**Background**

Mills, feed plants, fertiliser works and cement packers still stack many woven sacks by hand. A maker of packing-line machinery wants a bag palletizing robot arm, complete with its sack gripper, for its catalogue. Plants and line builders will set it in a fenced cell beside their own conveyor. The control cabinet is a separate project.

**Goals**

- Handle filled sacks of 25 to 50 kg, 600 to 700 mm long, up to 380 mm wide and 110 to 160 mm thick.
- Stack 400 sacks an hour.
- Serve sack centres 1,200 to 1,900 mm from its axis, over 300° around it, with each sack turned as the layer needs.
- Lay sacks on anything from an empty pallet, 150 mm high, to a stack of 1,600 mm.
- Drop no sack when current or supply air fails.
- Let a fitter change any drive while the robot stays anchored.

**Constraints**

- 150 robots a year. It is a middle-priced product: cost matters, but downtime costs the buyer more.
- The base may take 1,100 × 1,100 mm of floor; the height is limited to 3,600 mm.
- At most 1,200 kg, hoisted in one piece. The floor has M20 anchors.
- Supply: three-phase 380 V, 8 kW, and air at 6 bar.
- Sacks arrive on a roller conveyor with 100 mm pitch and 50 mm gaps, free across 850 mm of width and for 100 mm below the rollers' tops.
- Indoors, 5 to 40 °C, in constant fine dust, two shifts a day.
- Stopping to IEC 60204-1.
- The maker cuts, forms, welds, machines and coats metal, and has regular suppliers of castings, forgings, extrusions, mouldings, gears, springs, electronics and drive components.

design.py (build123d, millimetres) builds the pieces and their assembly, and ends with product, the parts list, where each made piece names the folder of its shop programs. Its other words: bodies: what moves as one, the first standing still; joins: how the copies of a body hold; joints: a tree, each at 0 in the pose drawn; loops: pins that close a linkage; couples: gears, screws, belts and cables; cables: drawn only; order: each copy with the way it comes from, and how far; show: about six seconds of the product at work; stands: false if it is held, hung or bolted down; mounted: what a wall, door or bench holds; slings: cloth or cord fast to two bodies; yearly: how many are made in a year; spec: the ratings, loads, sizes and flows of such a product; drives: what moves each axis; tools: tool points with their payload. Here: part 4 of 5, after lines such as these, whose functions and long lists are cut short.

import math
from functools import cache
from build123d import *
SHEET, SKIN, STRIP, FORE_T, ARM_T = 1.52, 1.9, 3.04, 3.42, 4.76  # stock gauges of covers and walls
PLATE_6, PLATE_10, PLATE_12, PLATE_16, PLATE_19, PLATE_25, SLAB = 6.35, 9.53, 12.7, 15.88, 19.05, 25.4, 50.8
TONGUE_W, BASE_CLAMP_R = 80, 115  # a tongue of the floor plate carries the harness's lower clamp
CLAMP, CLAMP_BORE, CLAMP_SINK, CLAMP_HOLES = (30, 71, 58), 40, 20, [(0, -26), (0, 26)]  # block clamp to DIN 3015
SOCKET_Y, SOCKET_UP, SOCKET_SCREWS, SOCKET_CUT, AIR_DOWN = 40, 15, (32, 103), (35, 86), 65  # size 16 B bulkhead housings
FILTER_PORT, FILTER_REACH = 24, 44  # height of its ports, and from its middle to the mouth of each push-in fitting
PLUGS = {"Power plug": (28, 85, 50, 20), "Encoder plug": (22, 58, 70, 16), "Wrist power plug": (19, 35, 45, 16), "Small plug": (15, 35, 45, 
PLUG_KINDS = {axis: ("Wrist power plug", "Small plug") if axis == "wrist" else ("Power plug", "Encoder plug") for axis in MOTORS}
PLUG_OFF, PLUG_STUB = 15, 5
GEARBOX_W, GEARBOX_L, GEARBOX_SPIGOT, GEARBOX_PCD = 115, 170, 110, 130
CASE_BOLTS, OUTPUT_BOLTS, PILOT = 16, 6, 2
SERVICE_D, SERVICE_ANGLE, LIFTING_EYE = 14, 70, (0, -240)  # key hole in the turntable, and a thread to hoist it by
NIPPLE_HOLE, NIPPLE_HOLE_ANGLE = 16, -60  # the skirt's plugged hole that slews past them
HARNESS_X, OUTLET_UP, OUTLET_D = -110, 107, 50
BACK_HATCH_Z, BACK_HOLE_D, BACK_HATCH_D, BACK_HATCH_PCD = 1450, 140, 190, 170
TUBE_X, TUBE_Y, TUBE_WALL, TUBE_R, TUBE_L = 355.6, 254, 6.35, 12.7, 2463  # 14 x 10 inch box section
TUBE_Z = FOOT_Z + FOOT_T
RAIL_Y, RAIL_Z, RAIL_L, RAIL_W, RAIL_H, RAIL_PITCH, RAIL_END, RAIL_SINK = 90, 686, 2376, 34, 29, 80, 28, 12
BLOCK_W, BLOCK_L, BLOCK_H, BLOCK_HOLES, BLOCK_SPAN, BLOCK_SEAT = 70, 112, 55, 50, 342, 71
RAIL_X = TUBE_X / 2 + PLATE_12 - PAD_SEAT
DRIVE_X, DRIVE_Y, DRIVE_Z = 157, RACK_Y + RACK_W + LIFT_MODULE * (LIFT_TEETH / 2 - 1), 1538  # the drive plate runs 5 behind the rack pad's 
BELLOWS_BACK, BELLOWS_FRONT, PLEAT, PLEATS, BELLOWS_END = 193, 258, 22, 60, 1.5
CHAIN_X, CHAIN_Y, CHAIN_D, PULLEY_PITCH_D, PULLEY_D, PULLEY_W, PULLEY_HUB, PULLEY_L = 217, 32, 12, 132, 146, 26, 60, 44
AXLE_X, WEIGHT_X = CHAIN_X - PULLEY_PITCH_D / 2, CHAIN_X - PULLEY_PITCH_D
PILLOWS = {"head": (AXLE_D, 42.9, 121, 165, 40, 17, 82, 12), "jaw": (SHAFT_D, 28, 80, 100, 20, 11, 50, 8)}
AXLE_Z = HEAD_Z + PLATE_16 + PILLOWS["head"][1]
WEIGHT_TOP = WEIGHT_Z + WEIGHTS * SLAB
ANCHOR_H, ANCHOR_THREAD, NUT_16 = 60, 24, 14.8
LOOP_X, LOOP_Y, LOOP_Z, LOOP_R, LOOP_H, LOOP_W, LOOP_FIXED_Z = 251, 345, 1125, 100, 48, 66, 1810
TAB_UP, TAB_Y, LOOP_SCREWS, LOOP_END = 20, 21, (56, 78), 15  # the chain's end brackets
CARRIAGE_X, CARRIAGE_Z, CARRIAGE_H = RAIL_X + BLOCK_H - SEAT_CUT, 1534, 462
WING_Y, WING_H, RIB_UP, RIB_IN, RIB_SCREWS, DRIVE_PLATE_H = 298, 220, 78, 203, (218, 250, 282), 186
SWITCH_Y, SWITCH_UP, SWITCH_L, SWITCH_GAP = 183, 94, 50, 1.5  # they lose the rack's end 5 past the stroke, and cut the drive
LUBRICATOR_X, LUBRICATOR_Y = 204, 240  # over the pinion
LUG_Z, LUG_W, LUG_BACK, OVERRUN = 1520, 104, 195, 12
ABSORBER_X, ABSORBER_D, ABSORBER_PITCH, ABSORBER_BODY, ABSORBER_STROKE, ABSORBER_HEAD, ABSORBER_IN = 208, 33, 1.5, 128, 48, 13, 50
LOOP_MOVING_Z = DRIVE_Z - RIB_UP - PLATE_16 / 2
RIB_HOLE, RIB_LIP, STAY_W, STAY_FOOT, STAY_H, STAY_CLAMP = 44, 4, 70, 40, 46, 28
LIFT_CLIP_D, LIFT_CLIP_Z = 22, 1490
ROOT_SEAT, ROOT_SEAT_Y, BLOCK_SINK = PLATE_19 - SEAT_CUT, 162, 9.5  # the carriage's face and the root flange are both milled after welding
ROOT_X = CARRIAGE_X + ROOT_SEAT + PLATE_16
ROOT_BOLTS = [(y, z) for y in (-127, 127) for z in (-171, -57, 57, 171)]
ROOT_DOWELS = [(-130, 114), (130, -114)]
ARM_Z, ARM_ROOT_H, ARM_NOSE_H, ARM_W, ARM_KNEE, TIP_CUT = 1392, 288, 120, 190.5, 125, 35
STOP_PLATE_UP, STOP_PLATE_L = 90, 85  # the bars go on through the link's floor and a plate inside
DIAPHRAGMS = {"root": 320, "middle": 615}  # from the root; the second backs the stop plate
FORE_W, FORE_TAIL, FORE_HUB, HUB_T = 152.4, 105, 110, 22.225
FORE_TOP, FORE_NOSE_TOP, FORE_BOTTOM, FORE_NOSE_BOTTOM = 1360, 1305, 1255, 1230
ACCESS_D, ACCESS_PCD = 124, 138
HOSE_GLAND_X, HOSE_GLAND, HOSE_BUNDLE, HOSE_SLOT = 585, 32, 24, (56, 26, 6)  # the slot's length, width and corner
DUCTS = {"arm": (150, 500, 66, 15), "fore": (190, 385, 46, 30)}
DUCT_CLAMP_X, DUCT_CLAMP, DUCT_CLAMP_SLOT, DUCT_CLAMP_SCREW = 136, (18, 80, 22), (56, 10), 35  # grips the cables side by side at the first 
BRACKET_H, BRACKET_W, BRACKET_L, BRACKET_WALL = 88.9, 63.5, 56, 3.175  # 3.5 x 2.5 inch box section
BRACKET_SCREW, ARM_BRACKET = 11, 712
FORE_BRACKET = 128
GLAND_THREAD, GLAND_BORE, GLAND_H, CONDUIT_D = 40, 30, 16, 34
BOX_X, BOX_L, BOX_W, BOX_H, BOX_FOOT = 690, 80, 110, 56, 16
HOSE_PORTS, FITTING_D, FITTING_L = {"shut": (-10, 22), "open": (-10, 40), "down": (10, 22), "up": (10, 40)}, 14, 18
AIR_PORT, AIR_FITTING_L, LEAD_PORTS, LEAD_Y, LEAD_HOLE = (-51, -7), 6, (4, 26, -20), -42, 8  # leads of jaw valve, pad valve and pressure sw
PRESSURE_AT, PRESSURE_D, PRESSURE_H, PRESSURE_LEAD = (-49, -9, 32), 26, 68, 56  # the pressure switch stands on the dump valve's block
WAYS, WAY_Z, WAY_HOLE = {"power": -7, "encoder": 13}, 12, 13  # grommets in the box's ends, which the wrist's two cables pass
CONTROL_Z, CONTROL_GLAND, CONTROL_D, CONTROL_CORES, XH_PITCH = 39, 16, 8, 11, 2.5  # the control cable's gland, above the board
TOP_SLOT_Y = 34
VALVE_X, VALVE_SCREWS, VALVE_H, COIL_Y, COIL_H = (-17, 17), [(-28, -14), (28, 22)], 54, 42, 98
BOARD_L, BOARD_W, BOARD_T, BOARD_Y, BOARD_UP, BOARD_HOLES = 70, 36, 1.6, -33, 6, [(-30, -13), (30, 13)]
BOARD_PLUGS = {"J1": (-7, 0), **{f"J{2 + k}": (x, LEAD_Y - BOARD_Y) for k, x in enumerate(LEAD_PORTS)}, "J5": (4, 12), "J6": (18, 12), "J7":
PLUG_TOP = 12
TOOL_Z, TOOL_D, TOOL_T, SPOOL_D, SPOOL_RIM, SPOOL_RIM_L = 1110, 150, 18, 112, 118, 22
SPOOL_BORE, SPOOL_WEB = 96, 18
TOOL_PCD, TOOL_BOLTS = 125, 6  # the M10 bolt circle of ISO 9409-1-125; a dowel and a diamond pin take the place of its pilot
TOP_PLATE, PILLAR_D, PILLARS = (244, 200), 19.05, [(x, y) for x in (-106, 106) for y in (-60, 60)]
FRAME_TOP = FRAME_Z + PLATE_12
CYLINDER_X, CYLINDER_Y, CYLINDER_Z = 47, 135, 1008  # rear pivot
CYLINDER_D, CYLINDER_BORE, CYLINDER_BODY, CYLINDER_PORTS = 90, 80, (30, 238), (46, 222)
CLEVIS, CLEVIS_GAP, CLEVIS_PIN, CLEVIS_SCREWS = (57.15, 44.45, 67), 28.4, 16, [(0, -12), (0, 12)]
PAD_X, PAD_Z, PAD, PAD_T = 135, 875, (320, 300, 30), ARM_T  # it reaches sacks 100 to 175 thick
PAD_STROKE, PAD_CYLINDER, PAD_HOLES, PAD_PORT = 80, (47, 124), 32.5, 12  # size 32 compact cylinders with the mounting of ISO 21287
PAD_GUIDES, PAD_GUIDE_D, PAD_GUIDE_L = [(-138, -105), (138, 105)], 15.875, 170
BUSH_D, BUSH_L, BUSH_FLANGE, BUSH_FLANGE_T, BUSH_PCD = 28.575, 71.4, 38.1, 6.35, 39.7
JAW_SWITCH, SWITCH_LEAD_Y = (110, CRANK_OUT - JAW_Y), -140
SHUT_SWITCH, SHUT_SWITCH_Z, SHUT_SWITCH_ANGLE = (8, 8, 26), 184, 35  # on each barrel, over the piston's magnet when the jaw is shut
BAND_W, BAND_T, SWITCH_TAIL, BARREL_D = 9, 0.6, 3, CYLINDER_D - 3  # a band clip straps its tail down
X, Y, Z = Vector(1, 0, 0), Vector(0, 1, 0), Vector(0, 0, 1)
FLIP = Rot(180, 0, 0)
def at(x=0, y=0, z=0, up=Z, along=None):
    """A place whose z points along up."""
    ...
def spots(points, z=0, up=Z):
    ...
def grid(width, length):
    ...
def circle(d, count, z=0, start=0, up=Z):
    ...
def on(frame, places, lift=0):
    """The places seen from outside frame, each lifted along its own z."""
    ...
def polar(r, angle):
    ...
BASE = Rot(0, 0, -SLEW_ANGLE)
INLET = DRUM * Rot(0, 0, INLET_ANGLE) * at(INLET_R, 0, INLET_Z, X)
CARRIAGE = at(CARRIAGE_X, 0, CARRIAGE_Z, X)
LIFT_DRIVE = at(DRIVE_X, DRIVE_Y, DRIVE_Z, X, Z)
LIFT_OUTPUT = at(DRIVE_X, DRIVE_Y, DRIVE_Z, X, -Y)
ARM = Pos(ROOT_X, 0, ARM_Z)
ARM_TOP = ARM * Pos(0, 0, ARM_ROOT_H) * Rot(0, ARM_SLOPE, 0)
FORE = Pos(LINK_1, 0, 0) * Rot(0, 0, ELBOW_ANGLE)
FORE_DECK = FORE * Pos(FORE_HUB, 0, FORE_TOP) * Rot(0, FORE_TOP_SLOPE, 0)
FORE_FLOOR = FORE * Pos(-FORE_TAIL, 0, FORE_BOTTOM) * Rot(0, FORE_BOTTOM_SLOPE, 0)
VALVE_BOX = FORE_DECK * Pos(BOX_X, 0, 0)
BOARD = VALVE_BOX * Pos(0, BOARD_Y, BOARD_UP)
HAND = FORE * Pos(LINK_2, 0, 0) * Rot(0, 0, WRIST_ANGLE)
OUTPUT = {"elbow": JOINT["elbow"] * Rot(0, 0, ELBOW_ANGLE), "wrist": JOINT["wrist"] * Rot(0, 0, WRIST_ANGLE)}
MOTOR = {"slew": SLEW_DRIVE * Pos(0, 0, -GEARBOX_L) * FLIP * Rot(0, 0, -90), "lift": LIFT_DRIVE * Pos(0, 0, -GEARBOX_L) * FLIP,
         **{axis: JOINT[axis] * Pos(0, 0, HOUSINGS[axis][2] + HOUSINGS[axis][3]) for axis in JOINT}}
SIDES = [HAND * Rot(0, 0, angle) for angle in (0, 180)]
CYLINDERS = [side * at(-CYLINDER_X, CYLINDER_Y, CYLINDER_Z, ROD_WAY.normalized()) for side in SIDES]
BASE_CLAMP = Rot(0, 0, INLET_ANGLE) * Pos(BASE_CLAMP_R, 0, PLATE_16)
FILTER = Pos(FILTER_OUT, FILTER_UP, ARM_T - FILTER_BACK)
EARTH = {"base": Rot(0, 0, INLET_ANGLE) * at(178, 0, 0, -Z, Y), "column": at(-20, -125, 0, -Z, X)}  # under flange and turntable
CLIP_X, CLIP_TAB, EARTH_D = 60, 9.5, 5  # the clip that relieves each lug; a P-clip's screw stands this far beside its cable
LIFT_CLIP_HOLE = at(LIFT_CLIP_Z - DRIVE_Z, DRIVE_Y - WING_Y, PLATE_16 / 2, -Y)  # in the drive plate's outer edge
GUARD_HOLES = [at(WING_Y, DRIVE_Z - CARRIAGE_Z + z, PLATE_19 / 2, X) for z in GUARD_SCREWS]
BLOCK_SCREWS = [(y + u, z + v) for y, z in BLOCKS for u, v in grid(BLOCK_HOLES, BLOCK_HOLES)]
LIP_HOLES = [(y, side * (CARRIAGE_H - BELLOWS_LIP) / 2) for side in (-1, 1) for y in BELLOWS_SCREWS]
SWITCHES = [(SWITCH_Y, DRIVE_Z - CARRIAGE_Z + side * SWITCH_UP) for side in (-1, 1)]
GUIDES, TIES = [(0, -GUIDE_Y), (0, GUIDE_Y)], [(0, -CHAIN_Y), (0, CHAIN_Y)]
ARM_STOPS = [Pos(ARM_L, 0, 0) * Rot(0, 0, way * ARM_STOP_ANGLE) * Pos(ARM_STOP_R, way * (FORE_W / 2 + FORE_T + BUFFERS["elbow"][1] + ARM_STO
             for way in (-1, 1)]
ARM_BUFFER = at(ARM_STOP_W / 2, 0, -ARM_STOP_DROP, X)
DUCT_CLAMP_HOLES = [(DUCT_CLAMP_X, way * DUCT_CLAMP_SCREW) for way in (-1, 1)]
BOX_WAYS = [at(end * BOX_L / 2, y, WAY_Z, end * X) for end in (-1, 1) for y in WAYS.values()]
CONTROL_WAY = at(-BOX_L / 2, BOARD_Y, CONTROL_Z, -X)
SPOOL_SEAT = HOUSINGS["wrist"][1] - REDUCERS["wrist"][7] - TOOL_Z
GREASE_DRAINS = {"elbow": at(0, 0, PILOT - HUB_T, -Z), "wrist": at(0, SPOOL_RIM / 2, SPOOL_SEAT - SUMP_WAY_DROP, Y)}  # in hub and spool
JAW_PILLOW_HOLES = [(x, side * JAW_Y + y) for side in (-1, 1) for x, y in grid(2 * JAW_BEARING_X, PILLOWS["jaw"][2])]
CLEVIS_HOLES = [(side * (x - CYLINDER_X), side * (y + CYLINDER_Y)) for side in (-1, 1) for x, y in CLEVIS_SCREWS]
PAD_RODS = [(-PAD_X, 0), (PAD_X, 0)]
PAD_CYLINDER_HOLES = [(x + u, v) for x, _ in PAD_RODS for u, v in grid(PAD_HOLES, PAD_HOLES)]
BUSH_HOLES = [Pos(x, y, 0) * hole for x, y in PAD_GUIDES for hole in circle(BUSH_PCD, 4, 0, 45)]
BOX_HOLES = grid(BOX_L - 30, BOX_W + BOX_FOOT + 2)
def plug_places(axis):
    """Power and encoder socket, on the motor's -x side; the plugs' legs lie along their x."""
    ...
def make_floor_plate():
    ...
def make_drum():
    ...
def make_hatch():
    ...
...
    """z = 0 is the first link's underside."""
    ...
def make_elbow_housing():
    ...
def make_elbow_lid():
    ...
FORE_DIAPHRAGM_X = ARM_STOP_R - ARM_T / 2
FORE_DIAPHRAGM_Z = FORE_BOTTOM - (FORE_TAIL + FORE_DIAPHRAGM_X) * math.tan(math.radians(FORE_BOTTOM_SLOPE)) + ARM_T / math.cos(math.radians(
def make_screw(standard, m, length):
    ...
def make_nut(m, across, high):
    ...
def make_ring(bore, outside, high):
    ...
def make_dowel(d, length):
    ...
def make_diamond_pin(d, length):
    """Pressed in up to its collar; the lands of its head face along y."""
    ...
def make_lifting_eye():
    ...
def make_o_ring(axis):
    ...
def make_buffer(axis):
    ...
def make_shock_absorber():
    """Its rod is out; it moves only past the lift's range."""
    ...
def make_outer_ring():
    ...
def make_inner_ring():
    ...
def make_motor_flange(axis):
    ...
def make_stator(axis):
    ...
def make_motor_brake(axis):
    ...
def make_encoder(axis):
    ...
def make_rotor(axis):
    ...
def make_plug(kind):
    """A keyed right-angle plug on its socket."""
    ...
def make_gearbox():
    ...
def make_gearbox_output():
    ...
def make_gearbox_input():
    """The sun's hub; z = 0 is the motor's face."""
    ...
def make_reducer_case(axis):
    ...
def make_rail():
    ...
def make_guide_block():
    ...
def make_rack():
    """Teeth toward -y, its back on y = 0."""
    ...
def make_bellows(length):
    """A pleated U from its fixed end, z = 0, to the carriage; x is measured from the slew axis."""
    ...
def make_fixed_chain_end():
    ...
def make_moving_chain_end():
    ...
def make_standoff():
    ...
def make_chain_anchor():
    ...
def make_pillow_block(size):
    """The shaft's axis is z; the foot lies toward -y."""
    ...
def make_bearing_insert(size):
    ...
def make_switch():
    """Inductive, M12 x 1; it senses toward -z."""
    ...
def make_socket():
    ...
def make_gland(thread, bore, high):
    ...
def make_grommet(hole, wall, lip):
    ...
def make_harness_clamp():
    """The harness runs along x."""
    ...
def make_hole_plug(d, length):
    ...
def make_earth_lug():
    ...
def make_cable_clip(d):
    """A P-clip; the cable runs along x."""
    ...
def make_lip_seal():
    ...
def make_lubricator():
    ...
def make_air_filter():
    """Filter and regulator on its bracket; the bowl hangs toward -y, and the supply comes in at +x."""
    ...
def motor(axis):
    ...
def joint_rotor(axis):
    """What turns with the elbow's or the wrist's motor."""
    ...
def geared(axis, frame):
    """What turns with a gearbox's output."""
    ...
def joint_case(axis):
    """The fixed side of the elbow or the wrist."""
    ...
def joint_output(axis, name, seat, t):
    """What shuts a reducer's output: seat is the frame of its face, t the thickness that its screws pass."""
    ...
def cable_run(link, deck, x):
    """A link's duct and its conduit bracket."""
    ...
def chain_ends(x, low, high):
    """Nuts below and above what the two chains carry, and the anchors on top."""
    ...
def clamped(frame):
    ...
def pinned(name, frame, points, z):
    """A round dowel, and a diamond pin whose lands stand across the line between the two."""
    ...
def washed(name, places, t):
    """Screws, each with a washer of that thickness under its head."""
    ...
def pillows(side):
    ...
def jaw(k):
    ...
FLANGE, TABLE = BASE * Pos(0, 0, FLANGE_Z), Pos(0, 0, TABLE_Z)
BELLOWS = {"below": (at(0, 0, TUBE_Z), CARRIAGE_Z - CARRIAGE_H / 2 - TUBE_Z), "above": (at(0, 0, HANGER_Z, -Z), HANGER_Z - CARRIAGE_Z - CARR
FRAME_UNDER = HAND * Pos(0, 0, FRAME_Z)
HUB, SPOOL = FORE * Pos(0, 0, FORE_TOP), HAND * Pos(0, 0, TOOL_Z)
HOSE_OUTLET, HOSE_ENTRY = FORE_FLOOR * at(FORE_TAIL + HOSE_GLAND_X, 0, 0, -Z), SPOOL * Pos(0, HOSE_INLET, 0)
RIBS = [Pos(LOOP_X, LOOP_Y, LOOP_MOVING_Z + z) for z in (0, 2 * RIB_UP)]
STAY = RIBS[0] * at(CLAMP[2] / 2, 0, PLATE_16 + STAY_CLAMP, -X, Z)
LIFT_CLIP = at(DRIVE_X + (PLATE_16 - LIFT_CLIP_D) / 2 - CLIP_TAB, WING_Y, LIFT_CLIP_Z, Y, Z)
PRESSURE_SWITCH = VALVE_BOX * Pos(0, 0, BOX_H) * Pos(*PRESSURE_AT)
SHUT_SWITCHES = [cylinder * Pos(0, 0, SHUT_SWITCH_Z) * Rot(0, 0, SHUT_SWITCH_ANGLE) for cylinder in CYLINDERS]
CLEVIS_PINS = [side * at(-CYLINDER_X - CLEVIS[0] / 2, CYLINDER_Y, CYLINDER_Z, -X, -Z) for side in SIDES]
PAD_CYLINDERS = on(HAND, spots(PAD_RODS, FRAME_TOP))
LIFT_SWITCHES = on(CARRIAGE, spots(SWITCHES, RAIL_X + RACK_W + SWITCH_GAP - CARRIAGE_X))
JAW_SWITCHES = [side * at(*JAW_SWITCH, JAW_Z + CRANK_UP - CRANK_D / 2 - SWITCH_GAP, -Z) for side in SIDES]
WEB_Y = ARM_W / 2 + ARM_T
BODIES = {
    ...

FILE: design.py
    "carriage": {
        "Guide block": [at(RAIL_X, y, CARRIAGE_Z + z, X, Z) for z, y in grid(BLOCK_SPAN, 2 * RAIL_Y)],
        "Carriage plate": [CARRIAGE], "Block screw": on(CARRIAGE, spots(BLOCK_SCREWS, PLATE_19 - BLOCK_SINK)), "Chain lug": [Pos(CHAIN_X, 0, LUG_Z)],
        "Anchor stud": on(Pos(CHAIN_X, 0, LUG_Z + PLATE_19 + NUT_16 + ANCHOR_THREAD - 2), spots(TIES)), **chain_ends(CHAIN_X, LUG_Z, LUG_Z + PLATE_19),
        "Drive rib": RIBS, "Rib grommet": on(Pos(), RIBS, PLATE_16), "Clamp stay": [STAY], **clamped(STAY),
        "Drive plate": [LIFT_DRIVE], "Lead clip": [LIFT_CLIP], "Clip screw": on(LIFT_DRIVE, [LIFT_CLIP_HOLE], 1),
        **washed("Drive plate", [at(DRIVE_X, y, DRIVE_Z + z, -X) for y in RIB_SCREWS for z in (-RIB_UP, RIB_UP)], 1.6),
        "Pinion guard": [at(0, WING_Y, DRIVE_Z, Y)], "Guard screw": on(CARRIAGE, GUARD_HOLES, SKIN),
        "Lift gearbox": [LIFT_DRIVE], "Lift gearbox screw": on(LIFT_DRIVE, circle(GEARBOX_PCD, 4, PLATE_16 - 9, 45)), **motor("lift"),
        "Lubricator": [Pos(LUBRICATOR_X, LUBRICATOR_Y, DRIVE_Z + RIB_UP + PLATE_16 / 2)], "Lift switch": LIFT_SWITCHES,
        "Switch nut": on(CARRIAGE, spots(SWITCHES, 0, -Z)), "Moving chain end": [Pos(LOOP_X, LOOP_Y, LOOP_MOVING_Z)],
        "Chain flange screw": on(Pos(LOOP_X, LOOP_Y, LOOP_MOVING_Z - 4), spots(grid(*LOOP_SCREWS), 0, -Z)),
        "Bellows lip screw": on(CARRIAGE, spots(LIP_HOLES, PLATE_19 + BELLOWS_END)),
        "Root flange": [CARRIAGE * Pos(0, 0, ROOT_SEAT)], **pinned("Root", CARRIAGE, ROOT_DOWELS, ROOT_SEAT - 15),
        "Root washer": on(CARRIAGE, spots(ROOT_BOLTS, ROOT_SEAT + PLATE_16)), "Root bolt": on(CARRIAGE, spots(ROOT_BOLTS, ROOT_SEAT + PLATE_16 + 3)),
        "Arm wrap": [ARM], "Arm bottom": [ARM], "Arm top": [ARM],
        **{f"{name.capitalize()} diaphragm": [ARM * at(x, 0, PLATE_6, X)] for name, x in DIAPHRAGMS.items()},
        "Lower gusset": [ARM * at(0, y, 0, Y) for y in (-WEB_Y, WEB_Y - PLATE_10)],
        "Side gusset": [at(ROOT_X, way * WEB_Y, CARRIAGE_Z - way * PLATE_10 / 2, way * Z) for way in (-1, 1)],
        "Upper gusset": [ARM * at(0, y + PLATE_10 / 2, ARM_ROOT_H, -Y) for y in (-60, 60)],
        "Stop plate": [ARM * Pos(0, 0, STOP_PLATE_UP)], "Elbow stop": on(ARM, ARM_STOPS), "Elbow buffer": [ARM * stop * ARM_BUFFER for stop in ARM_STOPS],
        "Duct clamp": [ARM_TOP * Pos(DUCT_CLAMP_X, 0, 0)], "Duct clamp screw": on(ARM_TOP, spots(DUCT_CLAMP_HOLES, DUCT_CLAMP[2])),
        **joint_case("elbow"), **cable_run("arm", ARM_TOP, ARM_BRACKET)},
    "lift pinion": geared("lift", LIFT_OUTPUT),
    "lift rotor": {"Lift rotor": [MOTOR["lift"]], "Lift gearbox input": [MOTOR["lift"]]},
    "elbow rotor": joint_rotor("elbow"),
    "forearm": {
        "Elbow reducer output": [OUTPUT["elbow"]], "Elbow hub": [HUB], **joint_output("elbow", "Hub", HUB, HUB_T - PILOT), "Drain plug": [HUB * GREASE_DRAINS["elbow"]],
        "Fore wrap": [FORE * Pos(0, 0, FORE_NOSE_BOTTOM)], "Fore top": [FORE_DECK], "Fore bottom": [FORE_FLOOR], "Fore tail": [FORE * at(-FORE_TAIL, 0, FORE_BOTTOM, X)],
        "Fore diaphragm": [FORE * at(FORE_DIAPHRAGM_X, 0, FORE_DIAPHRAGM_Z, X)],
        "Access cover": [FORE_FLOOR * at(FORE_TAIL, 0, 0, -Z)], "Access screw": on(FORE_FLOOR * at(FORE_TAIL, 0, 0, -Z), circle(ACCESS_PCD, 4, SHEET, 45)),
        **joint_case("wrist"), **cable_run("fore", FORE_DECK, FORE_BRACKET),
        "Hose gland": [HOSE_OUTLET], "Top grommet": [VALVE_BOX * at(0, TOP_SLOT_Y, 0, -Z)],
        "Lead grommet": on(VALVE_BOX, spots([(x, LEAD_Y) for x in LEAD_PORTS], BOX_H)), "Box grommet": on(VALVE_BOX, BOX_WAYS),
        "Control gland": [VALVE_BOX * CONTROL_WAY], "Control gland nut": [VALVE_BOX * CONTROL_WAY * Pos(0, 0, -SHEET) * FLIP], "Pressure switch": [PRESSURE_SWITCH],
        "Valve board": [BOARD], "Board spacer": on(BOARD, spots(BOARD_HOLES, -BOARD_UP)), "Board screw": on(BOARD, spots(BOARD_HOLES, BOARD_T)),
        "Valve box": [VALVE_BOX], "Box screw": on(VALVE_BOX, spots(BOX_HOLES, SHEET)), "Valves": [VALVE_BOX * Pos(0, 0, BOX_H)],
        "Valve coil": [VALVE_BOX * Pos(x, COIL_Y, BOX_H) for x in VALVE_X], "Valve screw": on(VALVE_BOX, spots(VALVE_SCREWS, BOX_H - SHEET, -Z))},
    "wrist rotor": joint_rotor("wrist"),
    "gripper": {
        "Wrist reducer output": [OUTPUT["wrist"]], "Wrist spool": [SPOOL],
        **joint_output("wrist", "Spool", SPOOL * Pos(0, 0, SPOOL_SEAT), SPOOL_WEB), "Drain plug": [SPOOL * GREASE_DRAINS["wrist"]],
        "Top plate": [HAND * Pos(0, 0, TOOL_Z - PLATE_12)], "Tool screw": on(HAND, circle(TOOL_PCD, TOOL_BOLTS, TOOL_Z - PLATE_12, 0, -Z)),
        **pinned("Tool", SPOOL * FLIP, [(0, -TOOL_PCD / 2), (0, TOOL_PCD / 2)], -12), "Hose gland": [HOSE_ENTRY],
        "Pad bush": on(HAND, spots(PAD_GUIDES, FRAME_TOP)), "Bush screw": on(HAND, BUSH_HOLES, FRAME_TOP + BUSH_FLANGE_T),
        "Pillar": on(HAND, spots(PILLARS, FRAME_TOP)), "Pillar top screw": on(HAND, spots(PILLARS, TOOL_Z)),
        "Gripper frame": [FRAME_UNDER], "Frame screw": on(FRAME_UNDER, spots(PILLARS, 0, -Z)), "Clevis screw": on(FRAME_UNDER, spots(CLEVIS_HOLES, 0, -Z)),
        "Clevis": [side * Pos(-CYLINDER_X, CYLINDER_Y, FRAME_TOP) for side in SIDES], "Clevis pin": CLEVIS_PINS, "E-clip": on(Pos(), CLEVIS_PINS, -CLEVIS[0] - 1.52),
        "Jaw pillow block": pillows(SIDES[0]) + pillows(SIDES[1]), **washed("Jaw pillow", on(FRAME_UNDER, spots(JAW_PILLOW_HOLES, -PILLOWS["jaw"][5], -Z)), 1.6),
        "Pad cylinder": PAD_CYLINDERS, "Pad cylinder screw": on(FRAME_UNDER, spots(PAD_CYLINDER_HOLES, 0, -Z)),
        "Jaw switch": JAW_SWITCHES, "Switch nut": [side * Pos(*JAW_SWITCH, FRAME_TOP) for side in SIDES]},
    "pad": {"Pad rod": PAD_CYLINDERS, "Pad guide": on(HAND, spots(PAD_GUIDES, PAD_Z + PAD_T)), "Pad": [HAND * Pos(0, 0, PAD_Z)],
            "Pad screw": on(HAND, spots(PAD_RODS + PAD_GUIDES, PAD_Z, -Z))},
    **{name: parts for k, side in enumerate(("near", "far")) for name, parts in (
        (f"{side} jaw", jaw(k)), (f"{side} barrel", {"Cylinder barrel": [CYLINDERS[k]], "Cylinder head": [CYLINDERS[k]], "Shut switch": [SHUT_SWITCHES[k]], "Switch band": [SHUT_SWITCHES[k]]}),
        (f"{side} rod", {"Cylinder rod": [CYLINDERS[k]]}))},
}

PLACES, MEMBERS = {}, {body: [] for body in BODIES}
for body, parts in BODIES.items():
    for name, places in parts.items():
        for place in places:
            PLACES.setdefault(name, []).append(place)
            MEMBERS[body].append(f"{name}-{len(PLACES[name])}")

# standard, thread, length. Cap screws are class 10.9 or better. Screws and nuts are set with threadlocker, and dowels with retaining compound.
SCREWS = {
    "Socket screw": ("ISO4762", 4, 10), "Filter screw": ("ISO7380", 4, 8), "Hatch screw": ("ISO7380", 4, 6), "Slew gearbox screw": ("ISO4762", 8, 30), "Slew motor screw": ("ISO4762", 8, 30),
    "Ring screw": ("ISO4762", 12, 50), "Pinion screw": ("ISO10642", 10, 30), "Turntable screw": ("ISO4762", 12, 35), "Skirt screw": ("ISO7380", 5, 12),
    "Striker screw": ("ISO4762", 16, 50), "Foot bolt": ("ISO4762", 16, 40), "Cover screw": ("ISO7380", 5, 10), "Rail screw": ("ISO4762", 8, 25),
    "Rack screw": ("ISO4762", 8, 30), "Guide rod screw": ("ISO10642", 8, 30), "Head screw": ("ISO4762", 10, 30), "Head pillow screw": ("ISO4762", 12, 35),
    "Post screw": ("ISO4762", 8, 25), "Chain tab screw": ("ISO7380", 5, 12), "Bellows screw": ("ISO7380", 5, 10), "Pulley screw": ("ISO4026", 8, 12),
    "Head insert screw": ("ISO4026", 5, 5), "Tie rod": ("ROD", 16, 470), "Anchor stud": ("ROD", 16, 80), "Block screw": ("ISO4762", 8, 20),
    "Drive plate screw": ("ISO4762", 8, 30), "Lift gearbox screw": ("ISO4762", 8, 25), "Lift motor screw": ("ISO4762", 8, 30), "Chain flange screw": ("ISO7380", 6, 16),
    "Bellows lip screw": ("ISO7380", 5, 10), "Root bolt": ("ISO4762", 16, 35), "Elbow case screw": ("ISO4762", 8, 30), "Elbow lid screw": ("ISO4762", 6, 20),
    "Elbow motor screw": ("ISO4762", 8, 35), "Duct screw": ("ISO7380", 4, 6), "Bracket screw": ("ISO7380", 4, 8), "Hub screw": ("ISO4762", 14, 45),
    "Access screw": ("ISO7380", 4, 6), "Wrist case screw": ("ISO4762", 6, 25), "Wrist lid screw": ("ISO4762", 5, 16), "Wrist motor screw": ("ISO4762", 5, 25),
    "Board screw": ("ISO4762", 3, 12), "Box screw": ("ISO7380", 4, 6), "Valve screw": ("ISO4762", 4, 10), "Spool screw": ("ISO4762", 10, 35),
    "Tool screw": ("ISO4762", 10, 30), "Pillar top screw": ("ISO4762", 10, 30), "Frame screw": ("ISO4762", 10, 30), "Clevis screw": ("ISO4762", 10, 30),
    "Jaw pillow screw": ("ISO4762", 8, 25), "Guard screw": ("ISO7380", 4, 8), "Earth screw": ("ISO4762", 6, 12), "Clip screw": ("ISO7380", 6, 10),
    "Pad cylinder screw": ("ISO4762", 6, 25), "Pad screw": ("ISO7380", 8, 16), "Jaw insert screw": ("ISO4026", 5, 5), "Shaft screw": ("ISO4762", 10, 20),
    "Bar screw": ("ISO4762", 8, 45), "Finger screw": ("ISO7380", 6, 30), "Tine screw": ("ISO4762", 8, 30), "Door screw": ("ISO7380", 4, 6),
    "Stop screw": ("ISO4762", 8, 35), "Mount screw": ("ISO4762", 12, 30), "Clamp screw": ("ISO4762", 6, 45), "Back hatch screw": ("ISO7380", 5, 12),
    "Hanger screw": ("ISO7380", 5, 12), "Draw screw": ("ISO4762", 6, 30), "Bush screw": ("ISO4762", 4, 16), "Bellows rod screw": ("ISO7380", 5, 12),
    "Duct clamp screw": ("ISO4762", 4, 30),
}

# ================================================================ Cables and hoses
def station(body, frame, point, way):
    """A point of a cable's way and its direction there, both given in frame."""
    start = (frame * Pos(*point)).position
    return body, start, ((frame * Pos(Vector(*point) + Vector(way))).position - start).normalized()


def stations(body, frame, *points):
    return [station(body, frame, point, way) for point, way in points]


def strand(path, across, up, side=None):
    """One cable of a bundle that follows path without twist; side is the way across at its start."""
    side, before, out = side or path[0][2].cross(Vector(0.01, 0.02, 1)).normalized(), path[0][2], []
    for body, point, way in path:
        if (axis := before.cross(way)).length > 1e-6:
            side = side.rotate(Axis((0, 0, 0), axis), before.get_angle(way))
        out.append((body, point + side * across + way.cross(side) * up, way))
        before = way
    return out


def plug_end(body, axis, k):
    _, reach, leg, _ = PLUGS[PLUG_KINDS[axis][k]]
    return station(body, MOTOR[axis] * plug_places(axis)[k], (leg, 0, reach), -X)


def cable(d, finish, *path):
    return {"d": d, "finish": finish, "through": [[body, list(point), list(way)] for body, point, way in path]}


BARRELS = ("near barrel", "far barrel")
POWER, SIGNAL, HOSE, GREEN = "black rubber", "dark grey rubber", "#e8cf6a plastic", "#8fb82a plastic"
OUTLET_Z, FIXED_X = TUBE_Z + OUTLET_UP, LOOP_X - 2 * LOOP_R
BEND = stations("column", Pos(LOOP_X - LOOP_R, LOOP_Y, LOOP_Z), ((-LOOP_R, 0, 0), -Z), ((0, 0, -LOOP_R), X), ((LOOP_R, 0, 0), Z))
# From the base's clamp the harness rises free to the clamp on the back hatch, turns over, and comes down to the outlet under the lift motor's path.
CLAMP_X = CLAMP[2] / 2 - TUBE_X / 2
TRUNK = [*stations("base", BASE * BASE_CLAMP, ((125, 0, 110), (-0.6, 0, -0.8)), ((20, 0, CLAMP[2] / 2), -X), ((-20, 0, CLAMP[2] / 2), -X), ((-BASE_CLAMP_R, 0, 125), Z)),
         *stations("column", Pos(), ((-40, 0, 600), (-0.14, 0, 1)), ((CLAMP_X, 0, BACK_HATCH_Z - 70), Z), ((CLAMP_X, 0, BACK_HATCH_Z + 20), Z),
                   ((CLAMP_X + 48, 42, BACK_HATCH_Z + 84), (48, 42, 0)), ((CLAMP_X + 96, 84, BACK_HATCH_Z + 20), -Z),
                   ((HARNESS_X, 45, OUTLET_Z + 75), -Z), ((HARNESS_X, 120, OUTLET_Z), Y), ((HARNESS_X, 190, OUTLET_Z), Y),
                   ((-75, 315, OUTLET_Z + 20), (0.6, 0.65, 0.4)), ((0, LOOP_Y, 860), Z), ((0, LOOP_Y, 1560), Z), ((FIXED_X - 120, LOOP_Y, LOOP_FIXED_Z + 40), Z),
                   ((FIXED_X - 60, LOOP_Y, LOOP_FIXED_Z + 100), X), ((FIXED_X, LOOP_Y, LOOP_FIXED_Z + 40), -Z)),
         *BEND, *stations("carriage", STAY, *(((way * CLAMP[0] / 2, 0, CLAMP[2] / 2), X) for way in (-1, 1)))]
TO_ARM = stations("carriage", Pos(), ((LOOP_X, LOOP_Y, 1628), Z), ((272, 282, 1696), (0.3, -0.95, 0)), ((325, 140, 1700), (0.5, -0.86, 0)))
TO_CLIP = stations("carriage", Pos(), ((LOOP_X - 50, LOOP_Y - 28, 1572), (-1, -0.35, 0)))
TO_LIFT = stations("carriage", Pos(), ((85, 275, 1408), (-0.85, -0.5, 0)), ((-20, DRIVE_Y, 1400), -X))
ARCH = [*stations("carriage", ARM_TOP, ((ARM_BRACKET, 0, BRACKET_H + GLAND_H), Z)), *stations("carriage", Pos(), ((1075, 0, 1780), (0.7, 0, 0.7)), ((1215, -12, 1842), (1, -0.25, 0))),
        *stations("forearm", FORE, ((FORE_HUB + FORE_BRACKET - 24, 0, 1690), (0.2, 0, -1))), *stations("forearm", FORE_DECK, ((FORE_BRACKET, 0, BRACKET_H + GLAND_H), -Z))]
OVER_ELBOW = [*stations("carriage", ARM_TOP, ((ARM_BRACKET, 0, BRACKET_H - 15), Z)), *ARCH, *stations("forearm", FORE_DECK, ((FORE_BRACKET, 0, BRACKET_H - 15), -Z))]


def from_socket(socket, pin):
    """Out of the power (-1) or signal (1) socket, or the air inlet (0), and through the drum's window."""
    x, y = (socket * SOCKET_Y, SOCKET_UP + pin) if socket else (0, -AIR_DOWN)
    return stations("base", INLET, ((x, y, -18 if socket else -11), -Z), ((x, y, -85), -Z))


def harness(slot, onward):
    """Slot 0 is the middle of the bundle; eight more lie round it."""
    return strand(TRUNK + onward, *polar(14 if slot else 0, slot * math.pi / 4))


def in_duct(link, lane, up=8):
    body, deck, (start, length, *_) = ("carriage", ARM_TOP, DUCTS[link]) if link == "arm" else ("forearm", FORE_DECK, DUCTS[link])
    return stations(body, deck, ((start - 6, lane, up), X), ((start + length + 4, lane, up), X))


def to_lift(k):
    """Out of the bundle above its clamp, and down through the clip on the drive plate."""
    clip = stations("carriage", LIFT_CLIP, *(((x, (-4, 7)[k], LIFT_CLIP_D / 2 + 1), -X) for x in (8, -8)))
    return [*harness(k, TO_CLIP), *clip, *strand(TO_LIFT, 0, 12 * k), plug_end("carriage", "lift", k)]


def to_arm(slot, lane):
    return [*harness(slot, TO_ARM), station("carriage", ARM_TOP, (DUCT_CLAMP_X - DUCT_CLAMP[0] / 2, lane, 8), X), *in_duct("arm", lane)]


def to_elbow(slot, lane, k):
    return [*to_arm(slot, lane), station("carriage", ARM_TOP, (ARM_BRACKET + BRACKET_L / 2, lane * 0.95, 11), X), plug_end("carriage", "elbow", k)]


def to_forearm(slot, arm_lane, corner, *fore_lane):
    return [*to_arm(slot, arm_lane), *strand(OVER_ELBOW, *polar(8, (corner + 0.5) * math.pi / 2)), *in_duct("fore", *fore_lane)]


def to_wrist(k):
    end, lane = plug_end("forearm", "wrist", k), WAYS[("power", "encoder")[k]]
    y, z = PLUG_OFF * (2 * k - 1), end[1].Z
    return [*stations("forearm", VALVE_BOX, ((-BOX_L / 2 - 4, lane, WAY_Z), X), ((BOX_L / 2 + 3, lane, WAY_Z), X)),
            *stations("forearm", FORE, ((871, lane, 1358), Z), ((871, y, z), Z), ((898, y, z + 27), X)), end]


# Hoses and leads run as one taped bundle from the gland under the second link to the one on the top plate. Both grip it above that plate, so it winds on
# the smooth spool as the wrist turns, above pillars and cylinders. It has 880 free; at either end of the range it lies 233 degrees round the spool and takes 800.
HOSE_RUN = [*stations("forearm", FORE, ((750, TOP_SLOT_Y - 6, 1276), (-1, -0.15, 0)), ((HOSE_GLAND_X + 36, 0, 1278), -X)),
            *stations("forearm", HOSE_OUTLET, ((0, 0, -6), Z), ((0, 0, GLAND_H), Z)),
            *stations("forearm", FORE, ((540, 0, 1182), (-1, 0, -0.35)), ((445, 0, 1122), (-0.1, 0, -1)), ((490, 8, 1080), (1, 0.25, 0)), ((700, 80, 1076), (1, 0.4, 0))),
            *stations("gripper", HOSE_ENTRY, ((-50, 76, -32), X), ((0, 76, GLAND_H), Z), ((0, 38, GLAND_H + 38), -Y), ((0, 0, GLAND_H), -Z), ((0, 0, -11), -Z))]


def to_gripper(x, y, radius, angle):
    """Down through the second link's top, and along the bundle; angle is the strand's place round the gripper's gland, from the gripper's x."""
    run = strand(backward(HOSE_RUN), *polar(radius, math.radians(angle)), Plane(HAND).x_dir)
    return [station("forearm", VALVE_BOX, (x, min(max(y, TOP_SLOT_Y - 6), TOP_SLOT_Y + 6), -3), -Z), *backward(run)]


def hose(outlet, angle, *end):
    x, y = HOSE_PORTS[outlet]
    return cable(8, HOSE, station("forearm", VALVE_BOX, (x, y, BOX_H - FITTING_L), -Z), *to_gripper(x, y, 6, angle), *end)


def port(k, end, way):
    """The side of a jaw cylinder's tee fitting that faces that way; air at end 0, the cap, shuts the jaw."""
    return station(BARRELS[k], CYLINDERS[k], Vector(0, CYLINDER_D / 2 + 14, CYLINDER_PORTS[end]) + way * 7, way)


def jaw_link(end):
    """From one jaw cylinder to the same end of the other."""
    way = 1 - 2 * end
    return cable(6, HOSE, port(0, end, way * Z), station("gripper", HAND, (0, 0, 1068 - 9 * end), (1, -way, 0)), *backward([port(1, end, way * Z)]))


def pad_port(k, y, way):
    """The side of a pad cylinder's tee fitting that faces that way."""
    return station("gripper", PAD_CYLINDERS[k], Vector(0, y, PAD_CYLINDER[1] + 7) + way * 7, way)


def pad_hose(outlet, side):
    run = stations("gripper", HAND, ((4.5 * side, 67, 1073), -Y), ((56, side * PAD_PORT, 1079), X))
    return hose(outlet, 270 + 45 * side, *run, *backward([pad_port(1, side * PAD_PORT, -X)]))


def pad_link(side):
    """From one pad cylinder to the other."""
    run = stations("gripper", HAND, *(((way * (PAD_X - 23), side * 42, FRAME_TOP + PAD_CYLINDER[1] + 7), X) for way in (-1, 1)))
    return cable(6, HOSE, pad_port(0, side * PAD_PORT, side * Y), *run, *backward([pad_port(1, side * PAD_PORT, side * Y)]))


def valve_lead(k):
    x, coil = LEAD_PORTS[k], VALVE_X[k]
    return stations("forearm", VALVE_BOX, ((x, LEAD_Y, BOX_H + 4), Z), ((x + 4, LEAD_Y, 130), (0.1, 0, 1)), ((x / 2 + 30, LEAD_Y + 6, 230), (0.2, 0.1, 1)),
                    ((x / 2 + 34, 0, 274), Y), ((coil / 2 + 34, COIL_Y - 6, 230), (-0.4, 0.1, -1)), ((coil, COIL_Y, BOX_H + COIL_H + 2), -Z))

def from_plug(name):
    return station("forearm", BOARD, (*BOARD_PLUGS[name], PLUG_TOP), Z)


def switch_lead(plug, angle, *end):
    """Over the wrist's cables to the slot, between or beside the hoses; the plugs farther from it arch higher."""
    x, y = BOARD_PLUGS[plug]
    lane, back = 0 if x < 10 else 20, BOARD_PLUGS["J5"][1] - y
    return cable(4, HOSE, from_plug(plug), station("forearm", VALVE_BOX, (lane, 0, 36 + back), Y), *to_gripper(lane, TOP_SLOT_Y - 6 + back, 9.5, angle), *end)


def to_open_switch(k):
    way = 2 * k - 1
    over = [((30, 98, 1083), X), ((80, 50, 1072), -Y), ((86, -80, 1066), (0.2, -1, -0.2))] if k == 0 else [((-30, 100, 1083), (-1, 0.2, 0))]
    hole = Vector(-way * JAW_SWITCH[0], -way * SWITCH_LEAD_Y)
    down = [(hole + Z * 1010, -Z), (hole + Z * 936, -Z), (((hole.X, (hole.Y - way * JAW_SWITCH[1]) / 2, 919)), way * Y)]
    return [*stations("gripper", HAND, *over, *down), station("gripper", JAW_SWITCHES[k], (0, 0, SWITCH_L), -Z)]


def to_shut_switch(k):
    over = [((-20, 74, 1083), (-1, -0.7, 0)), ((-78, 10, 1076), (-0.3, -1, 0))] if k == 0 else [((24, 118, 1082), X), ((88, 84, 1076), (0.2, -1, 0))]
    return [*stations("gripper", HAND, *over), station(BARRELS[k], SHUT_SWITCHES[k], (0, BARREL_D / 2 + SHUT_SWITCH[1], 0), -Y)]


def core(k):
    """From the end of the control cable's jacket to its contact in J1. The contacts pass the gland singly; with the gland slack, the box lifts along the cable."""
    (x, y), place = BOARD_PLUGS["J1"], k - (CONTROL_CORES - 1) / 2
    start = station("forearm", VALVE_BOX * CONTROL_WAY, (0.55 * place, 1.2 * (k % 3 - 1), -12), -Z)
    return cable(1.2, SIGNAL, start, station("forearm", BOARD, (x, y + place * XH_PITCH, PLUG_TOP), -Z))


def from_lug(body, frame):
    """Out of an earth lug, through its clip and down."""
    return stations(body, frame * EARTH[body], ((22, 0, 3), X), ((CLIP_X - 8, 0, EARTH_D / 2 + 1), X), ((CLIP_X + 8, 0, EARTH_D / 2 + 1), X), ((CLIP_X + 40, -20, 60), (0, -0.4, 1)))


def backward(path):
    return [(body, point, -way) for body, point, way in path[::-1]]


def to_slew(k):
    end = plug_end("base", "slew", k)
    return [*from_socket(2 * k - 1, 30), station("base", BASE, (-20, 250 - 40 * k, 340 - 40 * k), (-1, -0.2, 0)), end]


# Supply, all from the cabinet through the sockets on the drum. It holds a breaker for each rail.
#   Servo drives, 3 x 380 V:  slew 5 A (peak 15), 4 x 2.5 mm2;  lift 8 A (peak 24), 4 x 4 mm2;  elbow 4 A (peak 12), 4 x 1.5 mm2;  wrist 3 A (peak 9), 4 x 1 mm2;
#                             they share a braking resistor of 1 kW, and each shorts its motor's windings when it is switched off
#   Brake relays, 24 V 1 A:   one each for the spring brakes of slew, lift and elbow, on two more cores of their power cables
#   Drives' 5 V, 0.2 A each:  the four absolute encoders, each on a screened cable of its own
#   Control supply, 24 V 1 A: two lift switches on their own cable; valve board J1, on 11 cores of 0.25 mm2, which feeds the valves' four solenoids (J2, J3),
#                             the pressure switch (J4) and each jaw's switches for open (J5, J6) and shut (J7, J8), and brings each of the five to an input of its own.
#                             The robot lifts a sack only with both jaws shut and 4.5 bar behind the check valve, and stops if one of the three drops out.
#   Stop:                     the buttons, the fence's gate and the lift switches trip a two-channel safety relay. The drives brake at peak torque (IEC 60204-1,
#                             category 1); after 1 s the relay opens their contactors, lets the three brakes close and cuts the solenoids' 24 V.
#                             In a power cut the brakes alone stop the loaded arm from full speed: slew in 55 degrees, elbow in 31, lift in 90 mm.
#   Earth, 6 mm2:             to the base's screw and on to the turntable's; each motor's fourth core earths it and the link that it is bolted to
#   Air, 6 bar:               filter and regulator, then the valve manifold; from the jaws' valve two hoses to their cylinders, from the pad's valve two to the pad's.
#                             Both valves are bistable: without current jaws and pad stay as they are, and the check valve keeps the air in, so that no sack drops.
#                             The lockable dump valve, behind the check valve, vents the gripper before anyone works on it.
CABLES = [
    cable(EARTH_D, GREEN, *from_socket(-1, 38), *stations("base", FLANGE * EARTH["base"], ((85, 50, 90), (0, -0.7, -0.7)), ((22, 0, 3), -X))),
    cable(EARTH_D, GREEN, *from_lug("base", FLANGE), station("base", FLANGE, (40, 55, -230), (-0.3, -1, 0)), *backward(from_lug("column", TABLE))),
    cable(12, POWER, *to_slew(0)),
    cable(8, SIGNAL, *to_slew(1)),
    cable(14, POWER, *from_socket(-1, -30), *to_lift(0)),
    cable(8, SIGNAL, *from_socket(1, -30), *to_lift(1)),
    *[cable(4, SIGNAL, *from_socket(1, -20 + 5 * k), *harness(5, []), *stations("carriage", Pos(), ((296, 345, 1550), (0.8, -0.6, 0)),
            ((312, SWITCH_Y + 40, switch.position.Z), -Y)), station("carriage", switch, (0, 0, SWITCH_L), -Z)) for k, switch in enumerate(LIFT_SWITCHES)],
    cable(10, POWER, *from_socket(-1, -10), *to_elbow(8, -21, 0)),
    cable(8, SIGNAL, *from_socket(1, -5), *to_elbow(4, 23, 1)),
    cable(8, POWER, *from_socket(-1, 10), *to_forearm(2, -11.5, 0, -3), *to_wrist(0)),
    cable(7, SIGNAL, *from_socket(1, 5), *to_forearm(7, -3.5, 1, 13), *to_wrist(1)),
    cable(CONTROL_D, SIGNAL, *from_socket(1, 17), *to_forearm(3, 4.5, 2, -17, 19), *stations("forearm", VALVE_BOX * CONTROL_WAY, ((0, 0, GLAND_H), -Z), ((0, 0, -12), -Z))),
    *[core(k) for k in range(CONTROL_CORES)],
    cable(10, POWER, *from_socket(0, 0), *to_forearm(6, 14, 3, AIR_PORT[1], 19),
          *stations("forearm", VALVE_BOX, ((AIR_PORT[0] - 31, AIR_PORT[1], 19), X), ((*AIR_PORT, BOX_H - AIR_FITTING_L), Z))),
    cable(10, "black plastic", station("base", INLET * FILTER, (-FILTER_REACH, 0, FILTER_PORT), -X),
          *stations("base", INLET, ((84, -15, 15), (-0.05, -1, 0.3)), ((38, -AIR_DOWN, 52), -X), ((0, -AIR_DOWN, 14), -Z))),
    cable(CONDUIT_D, "black plastic", *ARCH),
    cable(LOOP_H - 4, "black plastic", station("column", Pos(), (FIXED_X, LOOP_Y, LOOP_FIXED_Z - LOOP_END), -Z), *BEND, station("carriage", Pos(), (LOOP_X, LOOP_Y, LOOP_MOVING_Z - LOOP_END), Z)),
    *[cable(4, SIGNAL, from_plug(f"J{2 + k}"), *valve_lead(k)) for k in range(2)],
    *[cable(18, "black plastic", *valve_lead(k)[1:]) for k in range(2)],  # their sleeves
    cable(4, SIGNAL, from_plug("J4"), *stations("forearm", VALVE_BOX, ((LEAD_PORTS[2], LEAD_Y, BOX_H + 4), Z), ((-36, LEAD_Y - 4, BOX_H + 66), (-0.3, 0, 1))),
          station("forearm", PRESSURE_SWITCH, (0, -PRESSURE_D / 2 - 4, PRESSURE_LEAD), Y)),
    switch_lead("J5", 0, *to_open_switch(0)), switch_lead("J6", 180, *to_open_switch(1)),
    switch_lead("J7", 270, *to_shut_switch(0)), switch_lead("J8", 90, *to_shut_switch(1)),
    hose("shut", 135, *backward([port(0, 0, X)])), hose("open", 45, *backward([port(1, 1, X)])), *[jaw_link(end) for end in range(2)],
    pad_hose("down", -1), pad_hose("up", 1),
    *[pad_link(side) for side in (-1, 1)],
    # Leaf chains LH0823 from the carriage over the pulleys to the counterweight
    *[cable(CHAIN_D, "blackened steel", station("carriage", Pos(), (CHAIN_X, y, LUG_Z + PLATE_19 + NUT_16 + ANCHOR_H), Z),
            *stations("column", Pos(AXLE_X, y, AXLE_Z), ((PULLEY_PITCH_D / 2, 0, 0), Z), ((0, 0, PULLEY_PITCH_D / 2), -X), ((-PULLEY_PITCH_D / 2, 0, 0), -Z)),
            station("counterweight", Pos(), (WEIGHT_X, y, WEIGHT_TOP + NUT_16 + ANCHOR_H), -Z)) for _, y in TIES],
]

if __name__ == "__main__":
    assembly = Compound(children=[
        PLACES["Floor plate"][0] * make_floor_plate(),  # Floor plate-1
        PLACES["Drum"][0] * make_drum(),  # Drum-1
        PLACES["Base flange"][0] * make_base_flange(),  # Base flange-1
        *[place * make_earth_lug() for place in PLACES["Earth lug"]],  # Earth lug
        *[place * make_ring(6.4, 11, 0.7) for place in PLACES["Earth washer"]],  # Earth washer
        *[place * make_screw(*SCREWS["Earth screw"]) for place in PLACES["Earth screw"]],  # Earth screw
        *[place * make_cable_clip(EARTH_D) for place in PLACES["Cable clip"]],  # Cable clip
        *[place * make_screw(*SCREWS["Clip screw"]) for place in PLACES["Clip screw"]],  # Clip screw
        *[place * make_harness_clamp() for place in PLACES["Harness clamp"]],  # Harness clamp
        *[place * make_screw(*SCREWS["Clamp screw"]) for place in PLACES["Clamp screw"]],  # Clamp screw
        *[place * make_base_gusset() for place in PLACES["Base gusset"]],  # Base gusset
        PLACES["Drum shelf"][0] * make_drum_shelf(),  # Drum shelf-1
        *[place * make_shelf_rib() for place in PLACES["Shelf rib"]],  # Shelf rib
        PLACES["Inlet box"][0] * make_inlet_box(),  # Inlet box-1
        *[place * make_inlet_cap() for place in PLACES["Inlet cap"]],  # Inlet cap
        PLACES["Power socket"][0] * make_socket(),  # Power socket-1
        PLACES["Signal socket"][0] * make_socket(),  # Signal socket-1
        *[place * make_screw(*SCREWS["Socket screw"]) for place in PLACES["Socket screw"]],  # Socket screw
        PLACES["Filter lug"][0] * make_filter_lug(),  # Filter lug-1
        PLACES["Air filter"][0] * make_air_filter(),  # Air filter-1
        *[place * make_screw(*SCREWS["Filter screw"]) for place in PLACES["Filter screw"]],  # Filter screw
        PLACES["Air inlet"][0] * make_gland(20, 10.5, 14),  # Air inlet-1
        PLACES["Air inlet nut"][0] * make_nut(20, 24, 5),  # Air inlet nut-1
        PLACES["Hatch"][0] * make_hatch(),  # Hatch-1
        *[place * make_screw(*SCREWS["Hatch screw"]) for place in PLACES["Hatch screw"]],  # Hatch screw
        PLACES["Service door"][0] * make_service_door(),  # Service door-1
        *[place * make_screw(*SCREWS["Door screw"]) for place in PLACES["Door screw"]],  # Door screw
        *[place * make_stop_rib() for place in PLACES["Stop rib"]],  # Stop rib
        PLACES["Slew stop"][0] * make_slew_stop(),  # Slew stop-1
        *[place * make_buffer("slew") for place in PLACES["Slew buffer"]],  # Slew buffer
        *[place * make_screw(*SCREWS["Stop screw"]) for place in PLACES["Stop screw"]],  # Stop screw
        PLACES["Slew mount"][0] * make_slew_mount(),  # Slew mount-1
        *[place * make_ring(13, 24, 2.5) for place in PLACES["Mount washer"]],  # Mount washer
        *[place * make_screw(*SCREWS["Mount screw"]) for place in PLACES["Mount screw"]],  # Mount screw
        PLACES["Slew gearbox"][0] * make_gearbox(),  # Slew gearbox-1
        *[place * make_screw(*SCREWS["Slew gearbox screw"]) for place in PLACES["Slew gearbox screw"]],  # Slew gearbox screw
        PLACES["Slew motor flange"][0] * make_motor_flange("slew"),  # Slew motor flange-1
        PLACES["Slew stator"][0] * make_stator("slew"),  # Slew stator-1
        PLACES["Slew brake"][0] * make_motor_brake("slew"),  # Slew brake-1
        PLACES["Slew encoder"][0] * make_encoder("slew"),  # Slew encoder-1
        PLACES["Slew power plug"][0] * make_plug("Power plug"),  # Slew power plug-1
        PLACES["Slew encoder plug"][0] * make_plug("Encoder plug"),  # Slew encoder plug-1
        *[place * make_screw(*SCREWS["Slew motor screw"]) for place in PLACES["Slew motor screw"]],  # Slew motor screw
        PLACES["Outer ring"][0] * make_outer_ring(),  # Outer ring-1
        *[place * make_screw(*SCREWS["Ring screw"]) for place in PLACES["Ring screw"]],  # Ring screw
        PLACES["Slew gearbox output"][0] * make_gearbox_output(),  # Slew gearbox output-1
        PLACES["Slew pinion"][0] * make_slew_pinion(),  # Slew pinion-1
        *[place * make_end_washer() for place in PLACES["End washer"]],  # End washer
        *[place * make_screw(*SCREWS["Pinion screw"]) for place in PLACES["Pinion screw"]],  # Pinion screw
        PLACES["Slew rotor"][0] * make_rotor("slew"),  # Slew rotor-1
        PLACES["Slew gearbox input"][0] * make_gearbox_input(),  # Slew gearbox input-1
        PLACES["Inner ring"][0] * make_inner_ring(),  # Inner ring-1
        PLACES["Turntable"][0] * make_turntable(),  # Turntable-1
        *[place * make_screw(*SCREWS["Turntable screw"]) for place in PLACES["Turntable screw"]],  # Turntable screw
        PLACES["Skirt"][0] * make_skirt(),  # Skirt-1
        *[place * make_screw(*SCREWS["Skirt screw"]) for place in PLACES["Skirt screw"]],  # Skirt screw
        PLACES["Skirt plug"][0] * make_hole_plug(NIPPLE_HOLE, 4),  # Skirt plug-1
        PLACES["Hole plug"][0] * make_hole_plug(SERVICE_D, 8),  # Hole plug-1
        PLACES["Slew striker"][0] * make_slew_striker(),  # Slew striker-1
        *[place * make_screw(*SCREWS["Striker screw"]) for place in PLACES["Striker screw"]],  # Striker screw
        PLACES["Column foot"][0] * make_column_foot(),  # Column foot-1
        *[place * make_screw(*SCREWS["Foot bolt"]) for place in PLACES["Foot bolt"]],  # Foot bolt
        PLACES["Foot dowel"][0] * make_dowel(12, 30),  # Foot dowel-1
        PLACES["Foot diamond pin"][0] * make_diamond_pin(12, 30),  # Foot diamond pin-1
        PLACES["Column tube"][0] * make_column_tube(),  # Column tube-1
        PLACES["Rack pad"][0] * make_rack_pad(),  # Rack pad-1
        PLACES["Column collar"][0] * make_column_collar(),  # Column collar-1
        *[place * make_lift_stop() for place in PLACES["Lift stop"]],  # Lift stop
        *[place * make_shock_absorber() for place in PLACES["Lift buffer"]],  # Lift buffer
        *[place * make_ring(ABSORBER_D, 39.6, 6.4) for place in PLACES["Buffer nut"]],  # Buffer nut
        PLACES["Back hatch"][0] * make_back_hatch(),  # Back hatch-1
        *[place * make_screw(*SCREWS["Back hatch screw"]) for place in PLACES["Back hatch screw"]],  # Back hatch screw
        *[place * make_standoff() for place in PLACES["Standoff"]],  # Standoff
        *[place * make_screw(*SCREWS["Cover screw"]) for place in PLACES["Cover screw"]],  # Cover screw
        PLACES["Near cover"][0] * make_near_cover(),  # Near cover-1
        PLACES["Far cover"][0] * make_far_cover(),  # Far cover-1
        PLACES["Grommet"][0] * make_grommet(OUTLET_D, TUBE_WALL, 6),  # Grommet-1
        *[place * make_rail() for place in PLACES["Rail"]],  # Rail
        *[place * make_screw(*SCREWS["Rail screw"]) for place in PLACES["Rail screw"]],  # Rail screw
        PLACES["Rack"][0] * make_rack(),  # Rack-1
        *[place * make_screw(*SCREWS["Rack screw"]) for place in PLACES["Rack screw"]],  # Rack screw
        *[place * make_guide_rod() for place in PLACES["Guide rod"]],  # Guide rod
        *[place * make_screw(*SCREWS["Guide rod screw"]) for place in PLACES["Guide rod screw"]],  # Guide rod screw
        PLACES["Head plate"][0] * make_head_plate(),  # Head plate-1
        *[place * make_screw(*SCREWS["Head screw"]) for place in PLACES["Head screw"]],  # Head screw
        *[place * make_lifting_eye() for place in PLACES["Lifting eye"]],  # Lifting eye
        PLACES["Bellows hanger"][0] * make_bellows_hanger(),  # Bellows hanger-1
        *[place * make_screw(*SCREWS["Hanger screw"]) for place in PLACES["Hanger screw"]],  # Hanger screw
        *[place * make_pillow_block("head") for place in PLACES["Head pillow block"]],  # Head pillow block
        *[place * make_ring(13, 24, 2.5) for place in PLACES["Head pillow washer"]],  # Head pillow washer
        *[place * make_screw(*SCREWS["Head pillow screw"]) for place in PLACES["Head pillow screw"]],  # Head pillow screw
        PLACES["Post foot"][0] * make_post_foot(),  # Post foot-1
        PLACES["Chain post"][0] * make_chain_post(),  # Chain post-1
        *[place * make_screw(*SCREWS["Post screw"]) for place in PLACES["Post screw"]],  # Post screw
        PLACES["Fixed chain end"][0] * make_fixed_chain_end(),  # Fixed chain end-1
        *[place * make_screw(*SCREWS["Chain tab screw"]) for place in PLACES["Chain tab screw"]],  # Chain tab screw
        *[place * make_nut(5, 8, 4.7) for place in PLACES["Chain tab nut"]],  # Chain tab nut
        PLACES["Bellows below"][0] * make_bellows(BELLOWS["below"][1]),  # Bellows below-1
        PLACES["Bellows above"][0] * make_bellows(BELLOWS["above"][1]),  # Bellows above-1
        *[place * make_screw(*SCREWS["Bellows screw"]) for place in PLACES["Bellows screw"]],  # Bellows screw
        *[place * make_bellows_rod() for place in PLACES["Bellows rod"]],  # Bellows rod
        *[place * make_screw(*SCREWS["Bellows rod screw"]) for place in PLACES["Bellows rod screw"]],  # Bellows rod screw
        PLACES["Pulley axle"][0] * make_pulley_axle(),  # Pulley axle-1
        *[place * make_pulley() for place in PLACES["Pulley"]],  # Pulley
        *[place * make_screw(*SCREWS["Pulley screw"]) for place in PLACES["Pulley screw"]],  # Pulley screw
        *[place * make_bearing_insert("head") for place in PLACES["Head insert"]],  # Head insert
        *[place * make_screw(*SCREWS["Head insert screw"]) for place in PLACES["Head insert screw"]],  # Head insert screw
        *[place * make_weight_plate() for place in PLACES["Weight plate"]],  # Weight plate
        *[place * make_weight_bush() for place in PLACES["Weight bush"]],  # Weight bush
        *[place * make_screw(*SCREWS["Tie rod"]) for place in PLACES["Tie rod"]],  # Tie rod
        *[place * make_nut(16, 24, NUT_16) for place in PLACES["Anchor nut"]],  # Anchor nut
        *[place * make_chain_anchor() for place in PLACES["Chain anchor"]],  # Chain anchor
        *[place * make_guide_block() for place in PLACES["Guide block"]],  # Guide block
        PLACES["Carriage plate"][0] * make_carriage_plate(),  # Carriage plate-1
        *[place * make_screw(*SCREWS["Block screw"]) for place in PLACES["Block screw"]],  # Block screw
        PLACES["Chain lug"][0] * make_chain_lug(),  # Chain lug-1
        *[place * make_screw(*SCREWS["Anchor stud"]) for place in PLACES["Anchor stud"]],  # Anchor stud
        *[place * make_drive_rib() for place in PLACES["Drive rib"]],  # Drive rib
        *[place * make_grommet(RIB_HOLE, PLATE_16, RIB_LIP) for place in PLACES["Rib grommet"]],  # Rib grommet
        PLACES["Clamp stay"][0] * make_clamp_stay(),  # Clamp stay-1
        PLACES["Lead clip"][0] * make_cable_clip(LIFT_CLIP_D),  # Lead clip-1
        PLACES["Drive plate"][0] * make_drive_plate(),  # Drive plate-1
        *[place * make_ring(8.4, 16, 1.6) for place in PLACES["Drive plate washer"]],  # Drive plate washer
        *[place * make_screw(*SCREWS["Drive plate screw"]) for place in PLACES["Drive plate screw"]],  # Drive plate screw
        PLACES["Pinion guard"][0] * make_pinion_guard(),  # Pinion guard-1
        *[place * make_screw(*SCREWS["Guard screw"]) for place in PLACES["Guard screw"]],  # Guard screw
        PLACES["Lift gearbox"][0] * make_gearbox(),  # Lift gearbox-1
        *[place * make_screw(*SCREWS["Lift gearbox screw"]) for place in PLACES["Lift gearbox screw"]],  # Lift gearbox screw
        PLACES["Lift motor flange"][0] * make_motor_flange("lift"),  # Lift motor flange-1
        PLACES["Lift stator"][0] * make_stator("lift"),  # Lift stator-1
        PLACES["Lift encoder"][0] * make_encoder("lift"),  # Lift encoder-1
        PLACES["Lift power plug"][0] * make_plug("Power plug"),  # Lift power plug-1
        PLACES["Lift encoder plug"][0] * make_plug("Encoder plug"),  # Lift encoder plug-1
        *[place * make_screw(*SCREWS["Lift motor screw"]) for place in PLACES["Lift motor screw"]],  # Lift motor screw
        PLACES["Lift brake"][0] * make_motor_brake("lift"),  # Lift brake-1
        PLACES["Lubricator"][0] * make_lubricator(),  # Lubricator-1
        *[place * make_switch() for place in PLACES["Lift switch"]],  # Lift switch
        *[place * make_nut(12, 17, 4) for place in PLACES["Switch nut"]],  # Switch nut
        PLACES["Moving chain end"][0] * make_moving_chain_end(),  # Moving chain end-1
        *[place * make_screw(*SCREWS["Chain flange screw"]) for place in PLACES["Chain flange screw"]],  # Chain flange screw
        *[place * make_screw(*SCREWS["Bellows lip screw"]) for place in PLACES["Bellows lip screw"]],  # Bellows lip screw
        PLACES["Root flange"][0] * make_root_flange(),  # Root flange-1
        PLACES["Root dowel"][0] * make_dowel(12, 30),  # Root dowel-1
        PLACES["Root diamond pin"][0] * make_diamond_pin(12, 30),  # Root diamond pin-1
        *[place * make_ring(17, 30, 3) for place in PLACES["Root washer"]],  # Root washer
        *[place * make_screw(*SCREWS["Root bolt"]) for place in PLACES["Root bolt"]],  # Root bolt
        PLACES["Arm wrap"][0] * make_arm_wrap(),  # Arm wrap-1
        PLACES["Arm bottom"][0] * make_arm_bottom(),  # Arm bottom-1
        PLACES["Arm top"][0] * make_arm_top(),  # Arm top-1
        PLACES["Root diaphragm"][0] * make_root_diaphragm(),  # Root diaphragm-1
        PLACES["Middle diaphragm"][0] * make_middle_diaphragm(),  # Middle diaphragm-1
        *[place * make_lower_gusset() for place in PLACES["Lower gusset"]],  # Lower gusset
        *[place * make_side_gusset() for place in PLACES["Side gusset"]],  # Side gusset
        *[place * make_upper_gusset() for place in PLACES["Upper gusset"]],  # Upper gusset
        *[place * make_elbow_stop() for place in PLACES["Elbow stop"]],  # Elbow stop
        PLACES["Stop plate"][0] * make_stop_plate(),  # Stop plate-1
        *[place * make_buffer("elbow") for place in PLACES["Elbow buffer"]],  # Elbow buffer
        PLACES["Elbow housing"][0] * make_elbow_housing(),  # Elbow housing-1
        PLACES["Elbow reducer case"][0] * make_reducer_case("elbow"),  # Elbow reducer case-1
        *[place * make_screw(*SCREWS["Elbow case screw"]) for place in PLACES["Elbow case screw"]],  # Elbow case screw
        PLACES["Elbow lid"][0] * make_elbow_lid(),  # Elbow lid-1
        *[place * make_o_ring("elbow") for place in PLACES["Elbow O-ring"]],  # Elbow O-ring
        *[place * make_screw("ISO4026", 12, 10) for place in PLACES["Filler plug"]],  # Filler plug
        *[place * make_lip_seal() for place in PLACES["Lip seal"]],  # Lip seal
        *[place * make_screw(*SCREWS["Elbow lid screw"]) for place in PLACES["Elbow lid screw"]],  # Elbow lid screw
        PLACES["Elbow motor flange"][0] * make_motor_flange("elbow"),  # Elbow motor flange-1
        PLACES["Elbow stator"][0] * make_stator("elbow"),  # Elbow stator-1
